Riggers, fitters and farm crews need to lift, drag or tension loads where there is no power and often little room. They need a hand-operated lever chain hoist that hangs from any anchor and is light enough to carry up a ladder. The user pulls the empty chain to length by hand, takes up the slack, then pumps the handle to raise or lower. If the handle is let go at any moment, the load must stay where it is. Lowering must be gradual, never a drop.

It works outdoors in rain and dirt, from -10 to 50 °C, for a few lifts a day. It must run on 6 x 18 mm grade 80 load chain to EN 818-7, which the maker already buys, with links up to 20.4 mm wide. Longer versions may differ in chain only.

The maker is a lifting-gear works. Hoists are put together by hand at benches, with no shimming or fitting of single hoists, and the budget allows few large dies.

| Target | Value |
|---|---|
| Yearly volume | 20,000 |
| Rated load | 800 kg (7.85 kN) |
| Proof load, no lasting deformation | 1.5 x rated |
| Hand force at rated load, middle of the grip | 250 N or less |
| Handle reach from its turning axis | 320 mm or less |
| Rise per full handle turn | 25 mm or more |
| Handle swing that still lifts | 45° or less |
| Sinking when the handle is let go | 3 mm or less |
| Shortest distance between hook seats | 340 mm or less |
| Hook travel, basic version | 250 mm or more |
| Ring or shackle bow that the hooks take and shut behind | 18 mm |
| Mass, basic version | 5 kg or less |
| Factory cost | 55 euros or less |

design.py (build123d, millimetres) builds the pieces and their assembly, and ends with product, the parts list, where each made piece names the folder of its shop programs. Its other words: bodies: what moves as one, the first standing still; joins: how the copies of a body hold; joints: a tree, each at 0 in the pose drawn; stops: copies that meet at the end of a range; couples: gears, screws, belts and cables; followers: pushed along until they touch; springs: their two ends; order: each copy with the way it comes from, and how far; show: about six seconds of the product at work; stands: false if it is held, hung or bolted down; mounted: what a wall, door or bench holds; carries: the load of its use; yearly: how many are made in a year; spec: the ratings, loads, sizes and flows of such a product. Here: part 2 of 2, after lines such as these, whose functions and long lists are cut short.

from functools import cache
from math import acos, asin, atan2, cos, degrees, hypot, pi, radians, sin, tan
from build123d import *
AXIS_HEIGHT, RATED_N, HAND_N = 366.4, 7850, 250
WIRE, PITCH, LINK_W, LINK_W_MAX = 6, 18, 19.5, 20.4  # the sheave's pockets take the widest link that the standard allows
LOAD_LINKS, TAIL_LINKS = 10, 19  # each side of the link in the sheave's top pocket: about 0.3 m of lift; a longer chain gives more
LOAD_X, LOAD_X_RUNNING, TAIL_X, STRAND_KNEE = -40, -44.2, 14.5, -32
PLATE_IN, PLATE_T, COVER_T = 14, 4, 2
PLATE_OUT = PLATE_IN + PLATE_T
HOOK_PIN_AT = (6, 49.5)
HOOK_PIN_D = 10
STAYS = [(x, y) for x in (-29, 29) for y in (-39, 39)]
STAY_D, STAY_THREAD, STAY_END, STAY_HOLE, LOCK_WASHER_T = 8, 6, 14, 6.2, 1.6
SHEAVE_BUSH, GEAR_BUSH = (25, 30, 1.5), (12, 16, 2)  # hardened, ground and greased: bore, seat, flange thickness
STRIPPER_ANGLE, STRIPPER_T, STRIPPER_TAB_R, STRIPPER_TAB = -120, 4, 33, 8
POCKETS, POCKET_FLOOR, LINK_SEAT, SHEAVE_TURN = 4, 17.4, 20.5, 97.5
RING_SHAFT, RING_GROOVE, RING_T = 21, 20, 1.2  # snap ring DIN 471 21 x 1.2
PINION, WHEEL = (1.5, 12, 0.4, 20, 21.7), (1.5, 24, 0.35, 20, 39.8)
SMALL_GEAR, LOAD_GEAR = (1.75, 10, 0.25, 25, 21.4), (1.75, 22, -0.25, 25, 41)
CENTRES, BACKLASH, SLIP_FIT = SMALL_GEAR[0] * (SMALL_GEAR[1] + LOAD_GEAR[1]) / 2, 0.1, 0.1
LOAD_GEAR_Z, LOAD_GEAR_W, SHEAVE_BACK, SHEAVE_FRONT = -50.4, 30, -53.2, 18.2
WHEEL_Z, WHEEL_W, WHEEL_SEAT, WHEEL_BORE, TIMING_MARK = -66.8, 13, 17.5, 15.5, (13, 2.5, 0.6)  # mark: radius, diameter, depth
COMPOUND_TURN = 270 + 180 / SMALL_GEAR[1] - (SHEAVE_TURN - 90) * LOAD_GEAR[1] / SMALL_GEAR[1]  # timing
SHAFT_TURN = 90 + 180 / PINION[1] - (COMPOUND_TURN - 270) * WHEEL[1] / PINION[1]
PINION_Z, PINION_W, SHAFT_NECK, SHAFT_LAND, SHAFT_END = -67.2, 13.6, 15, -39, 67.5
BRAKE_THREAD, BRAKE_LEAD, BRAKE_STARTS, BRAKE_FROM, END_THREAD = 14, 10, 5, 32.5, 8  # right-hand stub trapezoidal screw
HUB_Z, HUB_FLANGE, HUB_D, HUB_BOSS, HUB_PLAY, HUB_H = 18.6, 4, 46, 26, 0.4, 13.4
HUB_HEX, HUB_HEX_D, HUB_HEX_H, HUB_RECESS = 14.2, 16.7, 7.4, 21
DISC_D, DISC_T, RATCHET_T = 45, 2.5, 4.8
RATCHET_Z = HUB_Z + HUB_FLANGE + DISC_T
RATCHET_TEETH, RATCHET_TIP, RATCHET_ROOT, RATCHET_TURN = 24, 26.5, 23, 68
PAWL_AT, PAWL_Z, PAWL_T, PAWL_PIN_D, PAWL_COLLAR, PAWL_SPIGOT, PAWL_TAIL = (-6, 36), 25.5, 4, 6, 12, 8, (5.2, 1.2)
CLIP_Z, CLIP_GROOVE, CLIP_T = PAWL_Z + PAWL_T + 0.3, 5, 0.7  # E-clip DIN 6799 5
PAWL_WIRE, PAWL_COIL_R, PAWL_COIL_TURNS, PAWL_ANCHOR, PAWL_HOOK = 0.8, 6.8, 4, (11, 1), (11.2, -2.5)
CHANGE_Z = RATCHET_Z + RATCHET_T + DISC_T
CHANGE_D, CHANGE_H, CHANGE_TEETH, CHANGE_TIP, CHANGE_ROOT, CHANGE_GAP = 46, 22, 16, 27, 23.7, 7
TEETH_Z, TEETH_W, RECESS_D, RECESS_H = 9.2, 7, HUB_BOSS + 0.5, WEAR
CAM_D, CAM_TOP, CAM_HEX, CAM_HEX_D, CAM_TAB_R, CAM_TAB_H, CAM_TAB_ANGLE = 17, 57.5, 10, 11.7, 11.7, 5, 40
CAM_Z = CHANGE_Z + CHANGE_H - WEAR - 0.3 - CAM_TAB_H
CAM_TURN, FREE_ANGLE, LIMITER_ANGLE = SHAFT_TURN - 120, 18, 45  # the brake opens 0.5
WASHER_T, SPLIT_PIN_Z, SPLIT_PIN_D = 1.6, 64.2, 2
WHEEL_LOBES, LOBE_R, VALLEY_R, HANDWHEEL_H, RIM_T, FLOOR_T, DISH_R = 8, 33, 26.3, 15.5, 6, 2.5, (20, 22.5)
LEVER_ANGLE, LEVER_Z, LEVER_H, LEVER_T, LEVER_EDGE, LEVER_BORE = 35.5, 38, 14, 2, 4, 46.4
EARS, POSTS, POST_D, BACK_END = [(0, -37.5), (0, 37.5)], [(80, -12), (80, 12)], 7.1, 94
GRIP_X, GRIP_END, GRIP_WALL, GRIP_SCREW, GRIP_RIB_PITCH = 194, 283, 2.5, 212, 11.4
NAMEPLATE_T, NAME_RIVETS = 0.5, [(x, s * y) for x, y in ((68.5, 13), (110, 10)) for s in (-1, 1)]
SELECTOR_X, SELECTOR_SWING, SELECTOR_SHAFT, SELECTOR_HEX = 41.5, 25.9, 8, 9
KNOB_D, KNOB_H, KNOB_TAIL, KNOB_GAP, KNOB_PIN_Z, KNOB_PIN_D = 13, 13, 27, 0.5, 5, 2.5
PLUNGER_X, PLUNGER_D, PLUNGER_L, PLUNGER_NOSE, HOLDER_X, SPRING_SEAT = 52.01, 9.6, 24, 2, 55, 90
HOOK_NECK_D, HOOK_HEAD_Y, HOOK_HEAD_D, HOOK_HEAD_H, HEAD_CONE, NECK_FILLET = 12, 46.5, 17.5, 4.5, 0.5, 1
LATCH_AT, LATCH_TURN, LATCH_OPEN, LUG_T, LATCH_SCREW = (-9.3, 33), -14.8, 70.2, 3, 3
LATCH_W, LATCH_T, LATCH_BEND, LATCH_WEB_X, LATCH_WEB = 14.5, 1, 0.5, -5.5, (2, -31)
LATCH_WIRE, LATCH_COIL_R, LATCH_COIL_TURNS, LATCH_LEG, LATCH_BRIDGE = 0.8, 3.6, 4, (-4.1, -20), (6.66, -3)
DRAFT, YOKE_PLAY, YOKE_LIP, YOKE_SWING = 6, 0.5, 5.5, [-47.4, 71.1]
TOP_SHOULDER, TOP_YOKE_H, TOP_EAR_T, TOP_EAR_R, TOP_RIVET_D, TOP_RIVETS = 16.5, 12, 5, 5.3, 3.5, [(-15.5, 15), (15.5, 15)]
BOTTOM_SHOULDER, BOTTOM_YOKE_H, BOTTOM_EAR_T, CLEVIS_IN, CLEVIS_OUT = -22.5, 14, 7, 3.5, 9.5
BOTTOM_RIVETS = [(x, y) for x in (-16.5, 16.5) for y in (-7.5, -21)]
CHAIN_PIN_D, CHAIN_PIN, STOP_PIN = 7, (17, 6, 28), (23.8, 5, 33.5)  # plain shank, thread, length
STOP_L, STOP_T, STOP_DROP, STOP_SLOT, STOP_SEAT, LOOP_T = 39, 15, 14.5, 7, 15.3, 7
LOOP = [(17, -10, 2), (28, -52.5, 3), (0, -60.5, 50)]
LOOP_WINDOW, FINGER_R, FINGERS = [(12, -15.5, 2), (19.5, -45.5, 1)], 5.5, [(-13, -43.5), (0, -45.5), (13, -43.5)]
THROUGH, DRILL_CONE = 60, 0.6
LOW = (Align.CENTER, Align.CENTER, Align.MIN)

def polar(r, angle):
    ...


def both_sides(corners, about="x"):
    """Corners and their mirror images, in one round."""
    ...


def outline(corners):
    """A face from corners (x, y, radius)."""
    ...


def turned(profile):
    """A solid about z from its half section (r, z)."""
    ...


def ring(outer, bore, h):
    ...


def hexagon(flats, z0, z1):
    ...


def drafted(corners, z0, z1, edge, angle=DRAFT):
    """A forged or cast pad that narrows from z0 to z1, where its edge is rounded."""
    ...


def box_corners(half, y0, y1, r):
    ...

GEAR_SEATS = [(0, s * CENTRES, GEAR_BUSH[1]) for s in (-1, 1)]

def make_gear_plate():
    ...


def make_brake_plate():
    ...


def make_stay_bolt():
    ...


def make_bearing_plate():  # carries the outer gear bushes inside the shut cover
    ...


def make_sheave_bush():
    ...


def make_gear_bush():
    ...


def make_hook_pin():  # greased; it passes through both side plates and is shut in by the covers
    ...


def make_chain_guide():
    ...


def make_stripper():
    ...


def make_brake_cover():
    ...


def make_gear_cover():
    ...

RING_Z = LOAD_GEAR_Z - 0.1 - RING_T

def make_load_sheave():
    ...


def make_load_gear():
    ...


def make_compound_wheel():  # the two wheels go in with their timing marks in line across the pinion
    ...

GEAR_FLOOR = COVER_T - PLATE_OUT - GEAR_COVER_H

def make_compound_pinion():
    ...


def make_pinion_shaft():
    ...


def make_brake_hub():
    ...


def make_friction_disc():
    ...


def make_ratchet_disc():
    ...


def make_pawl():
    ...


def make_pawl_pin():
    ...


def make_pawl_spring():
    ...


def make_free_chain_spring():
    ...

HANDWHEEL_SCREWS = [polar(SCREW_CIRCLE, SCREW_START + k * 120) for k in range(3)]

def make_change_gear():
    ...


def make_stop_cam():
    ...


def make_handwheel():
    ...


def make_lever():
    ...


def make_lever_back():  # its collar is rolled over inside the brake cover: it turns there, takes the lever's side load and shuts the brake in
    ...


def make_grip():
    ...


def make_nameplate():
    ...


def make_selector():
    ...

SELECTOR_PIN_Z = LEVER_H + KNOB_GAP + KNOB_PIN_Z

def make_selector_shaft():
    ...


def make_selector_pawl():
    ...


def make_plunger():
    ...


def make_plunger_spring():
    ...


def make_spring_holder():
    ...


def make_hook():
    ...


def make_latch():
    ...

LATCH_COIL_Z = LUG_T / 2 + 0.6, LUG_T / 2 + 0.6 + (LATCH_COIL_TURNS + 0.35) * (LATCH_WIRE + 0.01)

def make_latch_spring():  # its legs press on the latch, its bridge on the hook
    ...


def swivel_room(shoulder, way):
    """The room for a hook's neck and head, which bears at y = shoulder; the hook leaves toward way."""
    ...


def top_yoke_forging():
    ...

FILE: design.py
def drilled(blank, holes):
    with BuildPart() as p:
        add(blank)
        for x, y, d in holes:
            with Locations((x, y)):
                Hole(d / 2, THROUGH)
    return p.part


TOP_YOKE_HOLES = [(0, 0, HOOK_PIN_D + 0.2), *[(*r, TOP_RIVET_D + 0.1) for r in TOP_RIVETS]]

BOTTOM_YOKE_HOLES = [(0, 0, CHAIN_PIN_D + 0.1), *[(*r, 3.1) for r in BOTTOM_RIVETS]]


def make_top_yoke():
    return drilled(top_yoke_forging(), TOP_YOKE_HOLES)


def bottom_yoke_forging():
    foot, link = BOTTOM_SHOULDER - YOKE_LIP, LINK_W / 2 + 0.8
    with BuildPart() as p:
        add(drafted(both_sides([(21.5, foot, 4), (21.5, -3, 4), (link, -3, 2), (link, -10.3, 4)], "y"), CLEVIS_IN, 0, 0.8))
        add(drafted(box_corners(21.5, foot, -3, 4), CLEVIS_IN, BOTTOM_EAR_T, 1))
        add(drafted(box_corners(11.5, -14, 8.5, 4), CLEVIS_IN, CLEVIS_OUT, 1.2))
        add(drafted(box_corners(12.3, foot, -9, 3), CLEVIS_IN, BOTTOM_YOKE_H, 1.5))
        add(swivel_room(BOTTOM_SHOULDER, -1), mode=Mode.SUBTRACT)
    return p.part


def make_bottom_yoke():
    return drilled(bottom_yoke_forging(), BOTTOM_YOKE_HOLES)


PIN_SOCKET = 4, 1.3, 3.8


def pin_profile(plain, thread, length):
    r, top, shank = thread / 2, PIN_SOCKET[2], CHAIN_PIN_D / 2
    return [(0, -length), (r - 0.5, -length), (r, 0.5 - length), (r, -plain - DRILL_CONE * (shank - r)), (shank, -plain), (shank, 0), (5, 0), (5, top - 0.8), (4.2, top), (0, top)]


def load_pin(sizes):
    with BuildPart() as p:
        add(turned(pin_profile(*sizes)))
        add(hexagon(*PIN_SOCKET), mode=Mode.SUBTRACT)
    return p.part


def make_chain_pin():
    return load_pin(CHAIN_PIN)


def make_end_stop_pin():
    return load_pin(STOP_PIN)


def end_stop_forging():
    r = STOP_T / 2
    with BuildPart() as p:
        with BuildSketch(Plane.YZ):
            add(outline([(-STOP_DROP, 0, 0), (r + 0.5, 0, 0), (r - 0.3, r, r - 1.2), (0.8 - STOP_DROP, r, 1.5)]))
        extrude(amount=STOP_L, both=True)
        add(drafted(both_sides([(STOP_L / 2, -20, 2), (STOP_L / 2, 12, 2), (STOP_SLOT / 2, 12, 2), (STOP_SLOT / 2, -10.5, 3)], "y"), 0, r, 1), mode=Mode.INTERSECT)
        with BuildPart():
            add(drafted(both_sides([(LOOP[0][0], -12, 2), *LOOP[1:]], "y"), 0, LOOP_T / 2, 1.2))
            add(drafted(both_sides(LOOP_WINDOW, "y"), 0, LOOP_T, 0, -DRAFT), mode=Mode.SUBTRACT)
            with Locations(*FINGERS):
                Cone(FINGER_R, FINGER_R + LOOP_T * tan(radians(DRAFT)), LOOP_T, align=LOW, mode=Mode.SUBTRACT)
        mirror(about=Plane.XY)
    return p.part


# (d, x of the floor): the pin's shoulder seats on the bore's floor and its head stays clear, so the fork isn't drawn shut
STOP_BORES = [(10.5, STOP_SEAT - 0.5), (CHAIN_PIN_D + 0.1, STOP_SEAT - STOP_PIN[0] + 0.03)]


def make_end_stop():
    with BuildPart() as p:
        add(end_stop_forging())
        for d, floor in [*STOP_BORES, (STOP_PIN[1], -STOP_L)]:
            add(Rot(0, 90, 0) * turned([(0, floor - DRILL_CONE * d / 2), (d / 2, floor), (d / 2, STOP_L), (0, STOP_L)]), mode=Mode.SUBTRACT)
    return p.part


# ---- Bought parts

def make_chain_link():
    r, half = (LINK_W - WIRE) / 2, (PITCH + 2 * WIRE - LINK_W) / 2
    with BuildPart() as p:
        with BuildSketch(Plane.YZ.offset(half)), Locations((-r, 0)):
            Circle(WIRE / 2)
        revolve(axis=Axis((half, 0, 0), (0, 0, 1)), revolution_arc=180)
        mirror(about=Plane.YZ)
        with Locations((0, -r), (0, r)):
            Cylinder(WIRE / 2, 2 * half, rotation=(0, 90, 0))
    return p.part


def screw(d, length, head, height, key, domed=True):
    with BuildPart() as p:
        Cylinder(head / 2, height, align=LOW)
        fillet(p.edges().sort_by(Axis.Z)[-1], 0.85 * height if domed else 0.4)
        Cylinder(d / 2, length, align=(Align.CENTER, Align.CENTER, Align.MAX))
        add(hexagon(key, 0.4 * height, height), mode=Mode.SUBTRACT)
    return p.part


def nut(d, flats, height, collar=0, slots=0):
    with BuildPart() as p:
        add(hexagon(flats, 0, height))
        add(turned([(0, 0), (flats / 2, 0), (flats, flats * 0.3), (flats, height - flats * 0.3), (flats / 2, height), (0, height)] if height > 0.6 * flats else
                   [(0, 0), (flats / 2, 0), (flats * 0.6, flats * 0.07), (flats * 0.6, height - flats * 0.07), (flats / 2, height), (0, height)]), mode=Mode.INTERSECT)
        if collar:
            with Locations((0, 0, height)):
                Cone(0.47 * flats, 0.4 * flats, collar, align=LOW)
        if slots:
            with Locations((0, 0, height - slots)), PolarLocations(0, 3, 30, 180):
                Box(2 * flats, 2.5, slots, align=LOW, mode=Mode.SUBTRACT)
        Hole(d / 2, THROUGH)
    return p.part


def rivet(d, grip):
    with BuildPart() as p:
        with BuildSketch(Plane.XZ):
            with BuildLine():
                Polyline((0, 0.6 * d), (0, -grip / 2), (d / 2, -grip / 2), (d / 2, 0), (0.875 * d, 0))
                RadiusArc((0, 0.6 * d), (0.875 * d, 0), 0.94 * d)
            make_face()
        revolve(axis=Axis.Z)
        mirror(about=Plane.XY.offset(-grip / 2))
    return p.part


def open_ring(outer, bore, t, gap):  # a clip without its lugs
    with BuildPart() as p:
        add(ring(outer, bore, t))
        Box(outer, gap, 3 * t, align=(Align.MIN, Align.CENTER, Align.CENTER), mode=Mode.SUBTRACT)
    return p.part


def make_split_pin():  # as opened, both legs as one
    with BuildPart() as p:
        Cylinder(0.9, 15.4, rotation=(90, 0, 0))
        with Locations((0, 8.6)):
            Torus(1.4, 0.5)
        with Locations((0, -7.4)):
            Box(6, 0.9, 1.6)
    return p.part


# ---- Places

HOIST = Pos(0, 0, AXIS_HEIGHT) * Rot(90, 0, 0)
FLIP = Rot(0, 180, 0)
ARM = HOIST * Pos(0, 0, LEVER_Z) * Rot(0, 0, LEVER_ANGLE - 90)


def at(x=0, y=0, z=0, turn=0):
    return HOIST * Pos(x, y, z) * Rot(0, 0, turn)


def strand(lift, side, count, plumb_x):
    """(x, y, heading) of each link from the top pocket outward, with the sheave turned clockwise by lift. Side 1 is the load's, -1 the tail."""
    middle = SHEAVE_TURN - lift
    heading = middle + 90 * side
    point, links = Vector(polar(LINK_SEAT, middle)) + Vector(polar((PITCH + WIRE) / 2, heading)), []
    for k in range(count):
        span = PITCH + WIRE if k % 2 else PITCH - WIRE
        out = side * (point.X - plumb_x)
        aim = atan2(out, point.Y - STRAND_KNEE) if point.Y - span > STRAND_KNEE else asin(max(-1, min(1, out / span)))
        heading = side * min(side * heading + 180 / POCKETS, side * 90 + 180 - degrees(aim))
        links.append((point.X, point.Y, heading))
        point += Vector(polar(span, heading))
    return links


def link_place(k, x, y, heading):
    return at(x, y, 0, heading) * (Pos((PITCH + WIRE) / 2, 0) * Rot(90, 0, 0) if k % 2 else Pos((PITCH - WIRE) / 2, 0))


LOAD, TAIL = strand(0, 1, LOAD_LINKS, LOAD_X), strand(0, -1, TAIL_LINKS, TAIL_X)
TOP_YOKE = at(*HOOK_PIN_AT)
TOP_HOOK = TOP_YOKE * Pos(0, TOP_SHOULDER + HOOK_HEAD_Y) * Rot(180, 0, 0)
BOTTOM_YOKE = at(LOAD_X, LOAD[-1][1] - PITCH - WIRE / 2 + CHAIN_PIN_D / 2) * Rot(0, -90, 0)
BOTTOM_HOOK = BOTTOM_YOKE * Rot(0, 90, 0) * Pos(0, BOTTOM_SHOULDER - HOOK_HEAD_Y)
END_STOP = at(TAIL_X, TAIL[-1][1] - PITCH + WIRE / 2 + CHAIN_PIN_D / 2) * Rot(0, -90, 0)
LATCHES = [hook * Pos(*LATCH_AT) * Rot(0, 0, LATCH_TURN) for hook in (TOP_HOOK, BOTTOM_HOOK)]
PAWLS = [at(turn=a) * Pos(*PAWL_AT) for a in (0, 180)]
COMPOUNDS = [at(turn=a) * Pos(0, CENTRES) * Rot(0, 0, COMPOUND_TURN) for a in (0, 180)]
CHANGE = at(z=CHANGE_Z, turn=LEVER_ANGLE - 90)
SELECTOR = ARM * Pos(SELECTOR_X, 0)
PLUNGER = ARM * Pos(PLUNGER_X, 0, LEVER_H / 2) * Rot(0, 90, 0)
COVER_FACE = PLATE_OUT + COVER_T
NUT_SEATS = [at(*s) * side * Pos(0, 0, COVER_FACE) for side in (Pos(), FLIP) for s in STAYS]

if __name__ == "__main__":
    link, stay, sheave_bush, gear_bush, disc = make_chain_link(), make_stay_bolt(), make_sheave_bush(), make_gear_bush(), make_friction_disc()
    small_gear, wheel, pawl, pawl_pin, pawl_spring = make_compound_pinion(), make_compound_wheel(), make_pawl(), make_pawl_pin(), make_pawl_spring()
    hook, latch, latch_spring, top_yoke, bottom_yoke = make_hook(), make_latch(), make_latch_spring(), make_top_yoke(), make_bottom_yoke()
    cover_nut, spring_washer, clip, post = nut(6, 10, 5.2), open_ring(11.8, 6.1, LOCK_WASHER_T, 0.6), open_ring(11, CLIP_GROOVE, CLIP_T, 4.1), ring(POST_D, 5, LEVER_H - LEVER_T)
    m3, m4, m5, latch_nut = screw(3, 20, 5.7, 1.65, 2), screw(4, 10, 7.6, 2.2, 2.5), screw(5, 10, 9.5, 2.75, 3), nut(3, 5.5, 2.4, 1.6)

    top_rivet, bottom_rivet, name_rivet = rivet(TOP_RIVET_D, 2 * TOP_EAR_T), rivet(3, 2 * BOTTOM_EAR_T), rivet(2, LEVER_T + NAMEPLATE_T)
    assembly = Compound(children=[
        at(z=-PLATE_OUT) * make_gear_plate(),  # Gear plate-1
        at(z=PLATE_IN) * make_brake_plate(),  # Brake plate-1
        *[at(*s) * stay for s in STAYS],  # Stay bolt
        *[at() * side * Pos(0, 0, PLATE_IN - SHEAVE_BUSH[2]) * sheave_bush for side in (FLIP, Pos())],  # Sheave bush
        *[at(x, y, -PLATE_OUT - GEAR_BUSH[2]) * gear_bush for x, y, _ in GEAR_SEATS],  # Gear bush
        *[at(x, y, GEAR_FLOOR + PLATE_T + GEAR_BUSH[2]) * FLIP * gear_bush for x, y, _ in GEAR_SEATS],  # Gear bush
        at() * make_chain_guide(),  # Chain guide-1
        at(turn=STRIPPER_ANGLE) * Rot(90, 0, 0) * Pos(0, 0, -STRIPPER_T / 2) * make_stripper(),  # Stripper-1
        at(z=-PLATE_OUT) * FLIP * make_gear_cover(),  # Gear cover-1
        at(z=GEAR_FLOOR) * make_bearing_plate(),  # Bearing plate-1
        at(z=PLATE_OUT) * make_brake_cover(),  # Brake cover-1
        *[seat * spring_washer for seat in NUT_SEATS],  # Spring washer
        *[seat * Pos(0, 0, LOCK_WASHER_T) * cover_nut for seat in NUT_SEATS],  # Cover nut
        at(turn=SHEAVE_TURN) * make_load_sheave(),  # Load sheave-1
        at(z=LOAD_GEAR_Z, turn=SHEAVE_TURN) * make_load_gear(),  # Load gear-1
        at(z=RING_Z) * open_ring(25.4, RING_GROOVE, RING_T, 3),  # Sheave circlip-1
        *[place * small_gear for place in COMPOUNDS],  # Compound pinion
        *[place * Pos(0, 0, WHEEL_Z) * wheel for place in COMPOUNDS],  # Compound wheel
        at(turn=SHAFT_TURN) * make_pinion_shaft(),  # Pinion shaft-1
        at(z=HUB_Z, turn=SHAFT_TURN) * make_brake_hub(),  # Brake hub-1
        *[at(z=z) * disc for z in (RATCHET_Z - DISC_T, RATCHET_Z + RATCHET_T)],  # Friction disc
        at(z=RATCHET_Z, turn=RATCHET_TURN) * make_ratchet_disc(),  # Ratchet disc-1
        *[place * Pos(0, 0, PLATE_OUT) * pawl_pin for place in PAWLS],  # Pawl pin
        *[place * Pos(0, 0, PLATE_OUT) * pawl_spring for place in PAWLS],  # Pawl spring
        *[place * Pos(0, 0, PAWL_Z) * pawl for place in PAWLS],  # Pawl
        *[place * Pos(0, 0, CLIP_Z) * clip for place in PAWLS],  # Pawl clip
        at(z=HUB_Z + HUB_HEX_H) * make_free_chain_spring(),  # Free-chain spring-1
        CHANGE * make_change_gear(),  # Change gear-1
        at(z=CAM_Z, turn=CAM_TURN) * make_stop_cam(),  # Stop cam-1
        CHANGE * Pos(0, 0, CHANGE_H) * make_handwheel(),  # Handwheel-1
        *[CHANGE * Pos(*s, CHANGE_H + FLOOR_T) * m4 for s in HANDWHEEL_SCREWS],  # Handwheel screw, thread lock
        at(z=CAM_TOP) * ring(16, 8.4, WASHER_T),  # Shaft washer-1
        at(z=CAM_TOP + WASHER_T, turn=SHAFT_TURN) * nut(END_THREAD, 13, 6.5, slots=3),  # Castle nut-1
        at(z=SPLIT_PIN_Z, turn=SHAFT_TURN) * make_split_pin(),  # Split pin-1
        ARM * make_lever(),  # Lever-1
        ARM * Pos(0, 0, LEVER_T) * Rot(180, 0, 0) * make_lever_back(),  # Lever back-1
        *[ARM * Pos(*e) * post for e in EARS],  # Lever post
        *[ARM * Pos(*s, LEVER_H) * FLIP * post for s in POSTS],  # Lever post
        *[ARM * Pos(*e, LEVER_H) * m5 for e in EARS],  # Lever screw, thread lock
        *[ARM * Pos(*s) * FLIP * m5 for s in POSTS],  # Lever screw, thread lock
        ARM * make_grip(),  # Grip-1
        ARM * Pos(GRIP_SCREW, 0, LEVER_H) * FLIP * ring(POST_D, 4, 10),  # Grip post-1
        ARM * Pos(GRIP_SCREW, 0, LEVER_H) * screw(4, 8, 7, 2.8, 2.5, domed=False),  # Grip screw-1
        ARM * Pos(0, 0, LEVER_H) * make_nameplate(),  # Nameplate-1
        *[ARM * Pos(*r, LEVER_H + NAMEPLATE_T) * name_rivet for r in NAME_RIVETS],  # Nameplate rivet
        SELECTOR * make_selector_shaft(),  # Selector shaft-1
        SELECTOR * Pos(0, 0, LEVER_T + 0.3) * make_selector_pawl(),  # Selector pawl-1
        SELECTOR * Pos(0, 0, LEVER_H + KNOB_GAP) * make_selector(),  # Selector-1
        SELECTOR * Pos(0, 6, SELECTOR_PIN_Z) * Rot(90, 0, 0) * ring(KNOB_PIN_D, 1.5, 12),  # Selector pin-1
        PLUNGER * make_plunger(),  # Plunger-1
        PLUNGER * Pos(0, 0, PLUNGER_L) * make_plunger_spring(),  # Plunger spring-1
        ARM * Pos(0, 0, LEVER_T) * make_spring_holder(),  # Spring holder-1
        TOP_YOKE * make_hook_pin(),  # Hook pin-1
        *[TOP_YOKE * side * top_yoke for side in (FLIP, Pos())],  # Top yoke
        *[TOP_YOKE * Pos(*r, TOP_EAR_T) * top_rivet for r in TOP_RIVETS],  # Top rivet
        *[BOTTOM_YOKE * side * bottom_yoke for side in (FLIP, Pos())],  # Bottom yoke
        *[BOTTOM_YOKE * Pos(*r, BOTTOM_EAR_T) * bottom_rivet for r in BOTTOM_RIVETS],  # Bottom rivet
        BOTTOM_YOKE * Pos(0, 0, CLEVIS_OUT) * make_chain_pin(),  # Chain pin-1
        BOTTOM_YOKE * FLIP * Pos(0, 0, CLEVIS_OUT) * nut(6, 10, 5.2, 1.8),  # Chain pin nut-1
        *[place * hook for place in (TOP_HOOK, BOTTOM_HOOK)],  # Hook
        *[place * latch for place in LATCHES],  # Latch
        *[place * latch_spring for place in LATCHES],  # Latch spring
        *[place * side * Pos(0, 0, LATCH_W / 2) * m3 for place, side in zip(LATCHES, (FLIP, Pos()))],  # Latch screw
        *[place * side * Pos(0, 0, LATCH_W / 2 + 0.2) * latch_nut for place, side in zip(LATCHES, (Pos(), FLIP))],  # Latch nut
        END_STOP * make_end_stop(),  # End stop-1
        END_STOP * Pos(STOP_SEAT, 0) * Rot(0, 90, 0) * make_end_stop_pin(),  # End stop pin, thread lock-1
        at(*polar(LINK_SEAT, SHEAVE_TURN), 0, SHEAVE_TURN + 90) * Rot(90, 0, 0) * link,  # Chain link-1
        *[link_place(k, *place) * link for links in (LOAD, TAIL) for k, place in enumerate(links)],  # Chain link
    ])


def world(place):
    return [round(v, 3) for v in place.position]


def copies(name, *numbers):
    return [f"{name}-{n}" for n in numbers]


def put(names, way=None, travel=60, **words):
    return {"put": names.split(", ") if isinstance(names, str) else names, **({"from": way, "travel": travel} if way else {}), **words}


def hinge(name, on, moves, place, axis=(0, -1, 0), **words):
    return {"name": name, "type": "hinge", "on": on, "moves": moves, "at": world(place), "axis": list(axis), **words}


YELLOW_ZINC, BLACK_FLAKE = "#c9b25a zinc steel", "#333336 zinc flake steel"
MADE = {
    ("structural steel S355", YELLOW_ZINC): "Gear plate, Brake plate, Stripper",
    ("structural steel S355", "black paint"): "Bearing plate",
    ("steel DC01", YELLOW_ZINC): "Chain guide, Latch",
    ("steel DC01", "black paint"): "Gear cover, Brake cover, Lever, Lever back",
    ("bolt steel 23MnB4", YELLOW_ZINC): "Stay bolt, Pawl pin",
    ("bolt steel 23MnB4", "blackened steel"): "Selector shaft",
    ("bearing steel 100Cr6", "blackened steel"): "Sheave bush, Gear bush",
    ("sintered steel", "steel"): "Selector pawl, Spring holder",
    ("case-hardening steel 16MnCr5", "blackened steel"): "Load sheave, Load gear, Compound pinion, Compound wheel, Plunger",
    ("case-hardening steel 16MnCr5", "phosphated steel"): "Pinion shaft, Ratchet disc, Pawl",
    ("alloy steel 42CrMo4", "blackened steel"): "Brake hub, Change gear, Hook pin, Chain pin",
    ("alloy steel 42CrMo4", "zinc steel"): "Stop cam",
    ("alloy steel 42CrMo4", "black paint"): "Hook, Top yoke, Bottom yoke",
    ("steel C45", "black paint"): "End stop",
    ("spring steel", "zinc steel"): "Pawl spring, Latch spring, Free-chain spring, Plunger spring",
    ("bakelite", "dark brown plastic"): "Friction disc",
    ("zinc", "chrome"): "Handwheel, Selector",
    ("rubber NBR", "black rubber"): "Grip",
    ("aluminium 5052-H32", "aluminium"): "Nameplate",
}
BOUGHT = {
    YELLOW_ZINC: {"Cover nut": "ISO4032 M6", "Latch screw": "ISO7380 M3x20", "Latch nut": "ISO10511 M3"},
    BLACK_FLAKE: {"Spring washer": "spring lock washer DIN 127 B M6", "Handwheel screw, thread lock": "ISO7380 M4x10", "Lever screw, thread lock": "ISO7380 M5x10", "Grip screw": "low head cap screw DIN 7984 M4x8",
                  "Top rivet": "RIVET 3.5x10", "Bottom rivet": "RIVET 3x14", "Chain pin nut": "ISO7040 M6"},
    "zinc steel": {"Shaft washer": "ISO7089 M8", "Castle nut": "castle nut DIN 937 M8", "Split pin": "split pin ISO 1234 2 x 16",
                   "Lever post": "STANDOFF M5x12", "Grip post": "STANDOFF M4x10"},
    "stainless steel": {"Selector pin": "stainless spring pin ISO 8752 2.5 x 12 A2"},
    "blackened steel": {"Pawl clip": "DIN6799 5", "Sheave circlip": "circlip DIN 471 21 x 1.2", "Chain link": "load chain 6 x 18 grade 80, EN 818-7"},
    "aluminium": {"Nameplate rivet": "RIVET 2x2.5"},
}
pieces = {name: {"folder": name.lower().replace(" ", "_").replace("-", "_"), "material": material, "finish": finish} for (material, finish), names in MADE.items() for name in names.split(", ")}
pieces["End stop pin, thread lock"] = {**pieces["Chain pin"], "folder": "end_stop_pin"}
pieces |= {name: {"bought": part, "finish": finish} for finish, parts in BOUGHT.items() for name, part in parts.items()}

FRONT, BACK, UP, DOWN, LEFT, RIGHT = [0, -1, 0], [0, 1, 0], [0, 0, 1], [0, 0, -1], [-1, 0, 0], [1, 0, 0]
ALONG_ARM = [sin(radians(LEVER_ANGLE)), 0, -cos(radians(LEVER_ANGLE))]
ACROSS_ARM = [cos(radians(LEVER_ANGLE)), 0, sin(radians(LEVER_ANGLE))]
RATIO = WHEEL[1] / PINION[1] * LOAD_GEAR[1] / SMALL_GEAR[1]
STROKE = 4 * 360 / CHANGE_TEETH
LINK_BODIES = [f"{name} link {k + 1}" for name, links in (("load", LOAD), ("tail", TAIL)) for k in range(len(links))]
SEATED = {0: [-45, 0], LOAD_LINKS: [0, 45]}  # the first link of each strand can only lift out of the sheave's groove

bodies = {
    "frame": [],
    "shaft": ["Pinion shaft-1", "Brake hub-1", "Stop cam-1", "Shaft washer-1", "Castle nut-1", "Split pin-1", "Free-chain spring-1"],
    **{f"disc {n}": [f"Friction disc-{n}"] for n in (1, 2)},
    "ratchet": ["Ratchet disc-1"],
    "change gear": ["Change gear-1", "Handwheel-1", *copies("Handwheel screw, thread lock", 1, 2, 3)],
    "lever": ["Lever-1", "Lever back-1", "Grip-1", "Grip post-1", "Grip screw-1", "Nameplate-1", "Spring holder-1", "Plunger spring-1",
              *[copy for name in ("Lever post", "Lever screw, thread lock", "Nameplate rivet") for copy in copies(name, 1, 2, 3, 4)]],
    "selector": ["Selector shaft-1", "Selector pawl-1", "Selector-1", "Selector pin-1"],
    "plunger": ["Plunger-1"],
    "sheave": ["Load sheave-1", "Load gear-1", "Sheave circlip-1", "Chain link-1"],
    "top yoke": [*copies("Top yoke", 1, 2), *copies("Top rivet", 1, 2)],
    "bottom yoke": [*copies("Bottom yoke", 1, 2), *copies("Bottom rivet", 1, 2, 3, 4), "Chain pin-1", "Chain pin nut-1"],
    "end stop": ["End stop-1", "End stop pin, thread lock-1"],
    **{body: [f"Chain link-{k + 2}"] for k, body in enumerate(LINK_BODIES)},
}
joints = [
    hinge("lift", "frame", "shaft", at(z=0), BACK, holds_by=["Pawl-1", "Ratchet disc-1"]),  # turns until the bottom yoke or the end stop meets the frame
    hinge("slip", "shaft", "ratchet", at(z=RATCHET_Z), BACK, holds_by=["Friction disc-1", "Ratchet disc-1"]),
    *[hinge(f"disc {n}", "shaft", f"disc {n}", at(z=RATCHET_Z), BACK, holds_by=[f"Friction disc-{n}", face]) for n, face in ((1, "Brake hub-1"), (2, "Change gear-1"))],
    {**hinge("brake", "shaft", "change gear", CHANGE, BACK, range=[-FREE_ANGLE, 0]), "type": "screw", "pitch": BRAKE_LEAD},
    hinge("lever", "change gear", "lever", ARM, BACK, holds_by="hand"),
    hinge("selector", "lever", "selector", SELECTOR, range=[-SELECTOR_SWING, SELECTOR_SWING], holds_by=["Plunger-1", "Selector pawl-1"]),
    {"name": "plunger", "type": "slide", "on": "lever", "moves": "plunger", "at": world(PLUNGER), "axis": ALONG_ARM, "range": [-2, 2]},  # the selector pawl keeps it within 0.9
    hinge("sheave", "frame", "sheave", at(z=0), BACK),
    hinge("top yoke", "frame", "top yoke", TOP_YOKE, range=YOKE_SWING, holds_by="load"),
    hinge("bottom yoke", LINK_BODIES[LOAD_LINKS - 1], "bottom yoke", BOTTOM_YOKE, RIGHT, slack=True),
    hinge("end stop", LINK_BODIES[-1], "end stop", END_STOP, slack=True),
    *[hinge(body, "sheave" if k in SEATED else LINK_BODIES[k - 1], body, at(x, y), range=SEATED.get(k, [-60, 60]), slack=True, limp=True)
      for k, (body, (x, y, _)) in enumerate(zip(LINK_BODIES, LOAD + TAIL))],
]
for n, name, hook_place in ((1, "top", TOP_HOOK), (2, "bottom", BOTTOM_HOOK)):
    bodies |= {f"gear {n}": [f"Compound pinion-{n}", f"Compound wheel-{n}"], f"pawl {n}": [f"Pawl-{n}"], f"{name} latch": [f"Latch-{n}"],
               f"{name} hook": [f"Hook-{n}", f"Latch screw-{n}", f"Latch nut-{n}", f"Latch spring-{n}"]}
    joints += [hinge(f"gear {n}", "frame", f"gear {n}", COMPOUNDS[n - 1], BACK),
               hinge(f"pawl {n}", "frame", f"pawl {n}", PAWLS[n - 1] * Pos(0, 0, PAWL_Z), range=[-1, 14]),  # the teeth lift it from 0 to about 8
               hinge(f"{name} swivel", f"{name} yoke", f"{name} hook", hook_place * Pos(0, HOOK_HEAD_Y), UP),
               hinge(f"{name} latch", f"{name} hook", f"{name} latch", LATCHES[n - 1], BACK if n == 1 else FRONT, range=[0, LATCH_OPEN])]


def link_bends(shaft_turn):
    """How far each link stands turned on the one before it, once the shaft has turned so far."""
    lift, bends = shaft_turn / RATIO, []
    for side, links, plumb_x in ((1, LOAD, LOAD_X_RUNNING), (-1, TAIL, TAIL_X)):
        turns = [-lift, *[now[2] - drawn[2] for now, drawn in zip(strand(lift, side, len(links), plumb_x), links)]]
        bends += [b - a for a, b in zip(turns, turns[1:])]
    return {body: round(bend, 2) for body, bend in zip(LINK_BODIES, bends)}


SELECT_UP, RIDING = -SELECTOR_SWING, 9.5 - SELECTOR_SWING  # the lever lifts clockwise
show = [{"move": {"selector": SELECT_UP}, "seconds": 0.4}]
for start in (n * STROKE for n in range(4)):  # four strokes wind in 33 mm of chain; on the way back the selector pawl rides over the teeth
    show += [{"move": {"lift": start + STROKE * k / 4, **link_bends(start + STROKE * k / 4)}, "seconds": 0.22, "steady": True} for k in (1, 2, 3, 4)]
    show += [{"move": {"lever": -start - turn, "selector": rock}, "seconds": seconds} for turn, rock, seconds in ((4, RIDING, 0.1), (STROKE, RIDING, 0.4), (STROKE, SELECT_UP, 0.1))]


def hook_steps(n, way):
    return [put(f"Hook-{n}"), put(f"Latch spring-{n}", LEFT), put(f"Latch-{n}", [-1, 0, -2 if n == 1 else 2]), put(f"Latch screw-{n}", way), put(f"Latch nut-{n}", [-v for v in way])]


order = [
    put("Gear plate-1"), put("Sheave bush-1", FRONT), put(copies("Gear bush", 1, 2), BACK), put(copies("Stay bolt", 1, 2, 3, 4), FRONT), put("Chain guide-1", FRONT),
    put("Load sheave-1, Stripper-1", FRONT),
    *[put(f"Chain link-{n + 1}", in_place="threaded") for n in range(len(LINK_BODIES) + 1)],  # one welded chain, fed in whole
    {"group": "brake plate", "steps": [put("Brake plate-1"), put("Sheave bush-2", BACK), put(copies("Pawl pin", 1, 2), FRONT)]},
    put("@brake plate", FRONT),
    put("Load gear-1", BACK), put("Sheave circlip-1", BACK), put(copies("Compound pinion", 1, 2), BACK), put("Pinion shaft-1", BACK, 142), put(copies("Compound wheel", 1, 2), BACK),
    {"group": "gear cover", "steps": [put("Gear cover-1"), put("Bearing plate-1", FRONT), put(copies("Gear bush", 3, 4), FRONT)]},
    put("@gear cover", BACK), put(copies("Spring washer", 5, 6, 7, 8), BACK), put(copies("Cover nut", 5, 6, 7, 8), BACK),
    {"group": "top hook", "steps": [*hook_steps(1, FRONT), put("Top yoke-1", BACK), put("Top yoke-2", FRONT), put(copies("Top rivet", 1, 2), FRONT)]},
    put("@top hook", UP), put("Hook pin-1", FRONT),
    put("Brake hub-1", FRONT), put("Friction disc-1", FRONT), put("Ratchet disc-1", FRONT), put("Friction disc-2", FRONT),

    put(copies("Pawl spring", 1, 2), FRONT), put(copies("Pawl", 1, 2), FRONT), put("Pawl clip-1", LEFT, 12), put("Pawl clip-2", RIGHT, 12),
    {"group": "brake cover", "steps": [put("Lever back-1"), put(copies("Lever post", 1, 2), BACK), put("Brake cover-1", BACK)]},
    put("@brake cover", FRONT), put(copies("Spring washer", 1, 2, 4), FRONT), put(copies("Cover nut", 1, 2, 4), FRONT),
    *[put(name, path=[[0, -9, 0], [50, 0, 0]]) for name in ("Spring washer-3", "Cover nut-3")],  # in from the side, under the inner shell
    put("Free-chain spring-1", FRONT), put("Change gear-1", FRONT, 40, lead=BRAKE_LEAD, at=world(CHANGE)),

    put("Stop cam-1", FRONT), put("Shaft washer-1", FRONT), put("Castle nut-1", FRONT), put("Split pin-1", in_place="opened"),
    {"group": "lever", "steps": [
        put("Lever-1"), put([*copies("Lever post", 3, 4), "Grip post-1"], FRONT), put("Nameplate-1", FRONT), put(copies("Nameplate rivet", 1, 2, 3, 4), FRONT),
        put("Grip-1", ALONG_ARM, 100), put("Grip screw-1", FRONT),
        put("Selector shaft-1", BACK), put("Selector-1", FRONT), put("Selector pin-1", ACROSS_ARM, 15), put("Selector pawl-1", BACK),
        put("Spring holder-1", BACK), put("Plunger-1", BACK), put("Plunger spring-1", BACK)]},
    put("@lever", FRONT), put(copies("Lever screw, thread lock", 1, 2), FRONT), put(copies("Lever screw, thread lock", 3, 4), BACK),
    put("Handwheel-1", FRONT), put(copies("Handwheel screw, thread lock", 1, 2, 3), FRONT),
    {"group": "bottom hook", "steps": [*hook_steps(2, FRONT), put("Bottom yoke-1", RIGHT), put("Bottom yoke-2", LEFT), put(copies("Bottom rivet", 1, 2, 3, 4), LEFT)]},
    put("@bottom hook", DOWN), put("Chain pin-1", LEFT, 35), put("Chain pin nut-1", RIGHT, 15),
    put("End stop-1", DOWN), put(["End stop pin, thread lock-1"], FRONT),
]


def thread(male, d, pitch, z0, z1):
    return {"male": male, "d": d, "pitch": pitch, "from": [0, 0, z0], "to": [0, 0, z1]}


pieces["Pinion shaft"]["threads"] = [thread(True, END_THREAD, 1.25, CAM_TOP + 1, SHAFT_END)]
pieces["Grip screw"]["threads"] = [thread(True, 4, 0.7, 0, -8)]
pieces["Castle nut"]["threads"] = [thread(False, END_THREAD, 1.25, 0, 6.5)]
pieces["Pawl pin"]["set"] = pieces["Lever back"]["set"] = True
pieces["Sheave circlip"]["material"] = pieces["Spring washer"]["material"] = "spring steel"
pieces["Selector pin"]["material"] = "stainless spring steel 301"
for name in ("Pawl spring", "Latch spring", "Split pin"):
    pieces[name]["flexible"] = True

product = {
    "name": "Ratchet lever chain hoist 0.8 t", "yearly": 20000, "pieces": pieces, "bodies": bodies, "joints": joints, "order": order, "show": show,
    "joins": [
        ["Sheave bush-1", "Gear plate-1", "press"], ["Sheave bush-2", "Brake plate-1", "press"],
        *[[f"Gear bush-{n}", "Gear plate-1" if n < 3 else "Bearing plate-1", "press"] for n in (1, 2, 3, 4)],
        ["Bearing plate-1", "Gear cover-1", "weld"],  # short MIG fillets between the bush seats, which are then bored true to the cover's stay holes, before coating
        # The posts are self-clinching; the selector's spring pin is drawn at its hole's size
        *[[f"Lever post-{n}", "Lever back-1" if n < 3 else "Lever-1", "press"] for n in (1, 2, 3, 4)], ["Grip post-1", "Lever-1", "press"],
        *[[f"Pawl pin-{n}", "Brake plate-1", "stake"] for n in (1, 2)], ["Selector pin-1", "Selector shaft-1", "press"], ["Sheave circlip-1", "Load sheave-1", "snap"],
    ],
    "couples": [
        *[{"follows": f"gear {n}", "drive": "lift", "ratio": -PINION[1] / WHEEL[1], "between": [f"Compound wheel-{n}", "Pinion shaft-1"]} for n in (1, 2)],
        {"follows": "sheave", "drive": "gear 1", "ratio": -SMALL_GEAR[1] / LOAD_GEAR[1], "between": ["Load gear-1", "Compound pinion-1"]},
    ],
    "followers": [
        *[{"joint": f"pawl {n}", "between": [f"Pawl-{n}", "Ratchet disc-1"], "toward": -1} for n in (1, 2)],
        {"joint": "plunger", "between": ["Plunger-1", "Selector pawl-1"], "toward": -1},
    ],
    "stops": [
        {"joint": "top yoke", "at": YOKE_SWING[0], "between": ["Top yoke-2", "Stay bolt-4"]}, {"joint": "top yoke", "at": YOKE_SWING[1], "between": ["Top yoke-2", "Chain guide-1"]},
        {"joint": "brake", "at": 0, "between": ["Change gear-1", "Friction disc-2"]}, {"joint": "brake", "at": -FREE_ANGLE, "between": ["Change gear-1", "Stop cam-1"]},
        *[{"joint": "selector", "at": s * SELECTOR_SWING, "between": ["Selector pawl-1", "Change gear-1"]} for s in (-1, 1)],
        *[{"joint": f"{name} latch", "at": a, "between": [f"Latch-{n}", f"Hook-{n}"]} for n, name in ((1, "top"), (2, "bottom")) for a in (0, LATCH_OPEN)],
    ],
    "springs": [
        {"copy": "Plunger spring-1", "from": ["lever", world(ARM * Pos(SPRING_SEAT, 0, LEVER_H / 2))], "to": ["plunger", world(PLUNGER * Pos(0, 0, PLUNGER_L))]},
        {"copy": "Free-chain spring-1", "from": ["shaft", world(at(z=HUB_Z + HUB_HEX_H))], "to": ["change gear", world(CHANGE * Pos(0, 0, RECESS_H))]},
        *[{"copy": f"Pawl spring-{n}", "from": ["frame", world(place * Pos(*PAWL_ANCHOR, PLATE_OUT - 2))], "to": [f"pawl {n}", world(place * Pos(*PAWL_HOOK, PAWL_Z + 2))]}
          for n, place in zip((1, 2), PAWLS)],
        *[{"copy": f"Latch spring-{n}", "from": [f"{name} hook", world(place * Pos(*LATCH_BRIDGE))], "to": [f"{name} latch", world(place * Pos(*LATCH_LEG, LATCH_COIL_Z[1]))]}
          for n, name, place in zip((1, 2), ("top", "bottom"), LATCHES)],
    ],
    "stands": False, "mounted": ["Hook-1"],
    "carries": [{"on": ["Hook-2"], "newtons": RATED_N}],
    "spec": {"use": "outdoor", "celsius": [-10, 50], "loads": [{"on": "Hook-2", "newtons": RATED_N}, {"joint": "lever", "newtons": HAND_N}],
             # The hand turns the shaft through lever, selector pawl and brake
             "work": [{"drive": "lift", "by": "arm", "out": "sheave", "travel": round(360 / RATIO, 1), "newtons": round(RATED_N * POCKETS * PITCH / pi)}]},
}
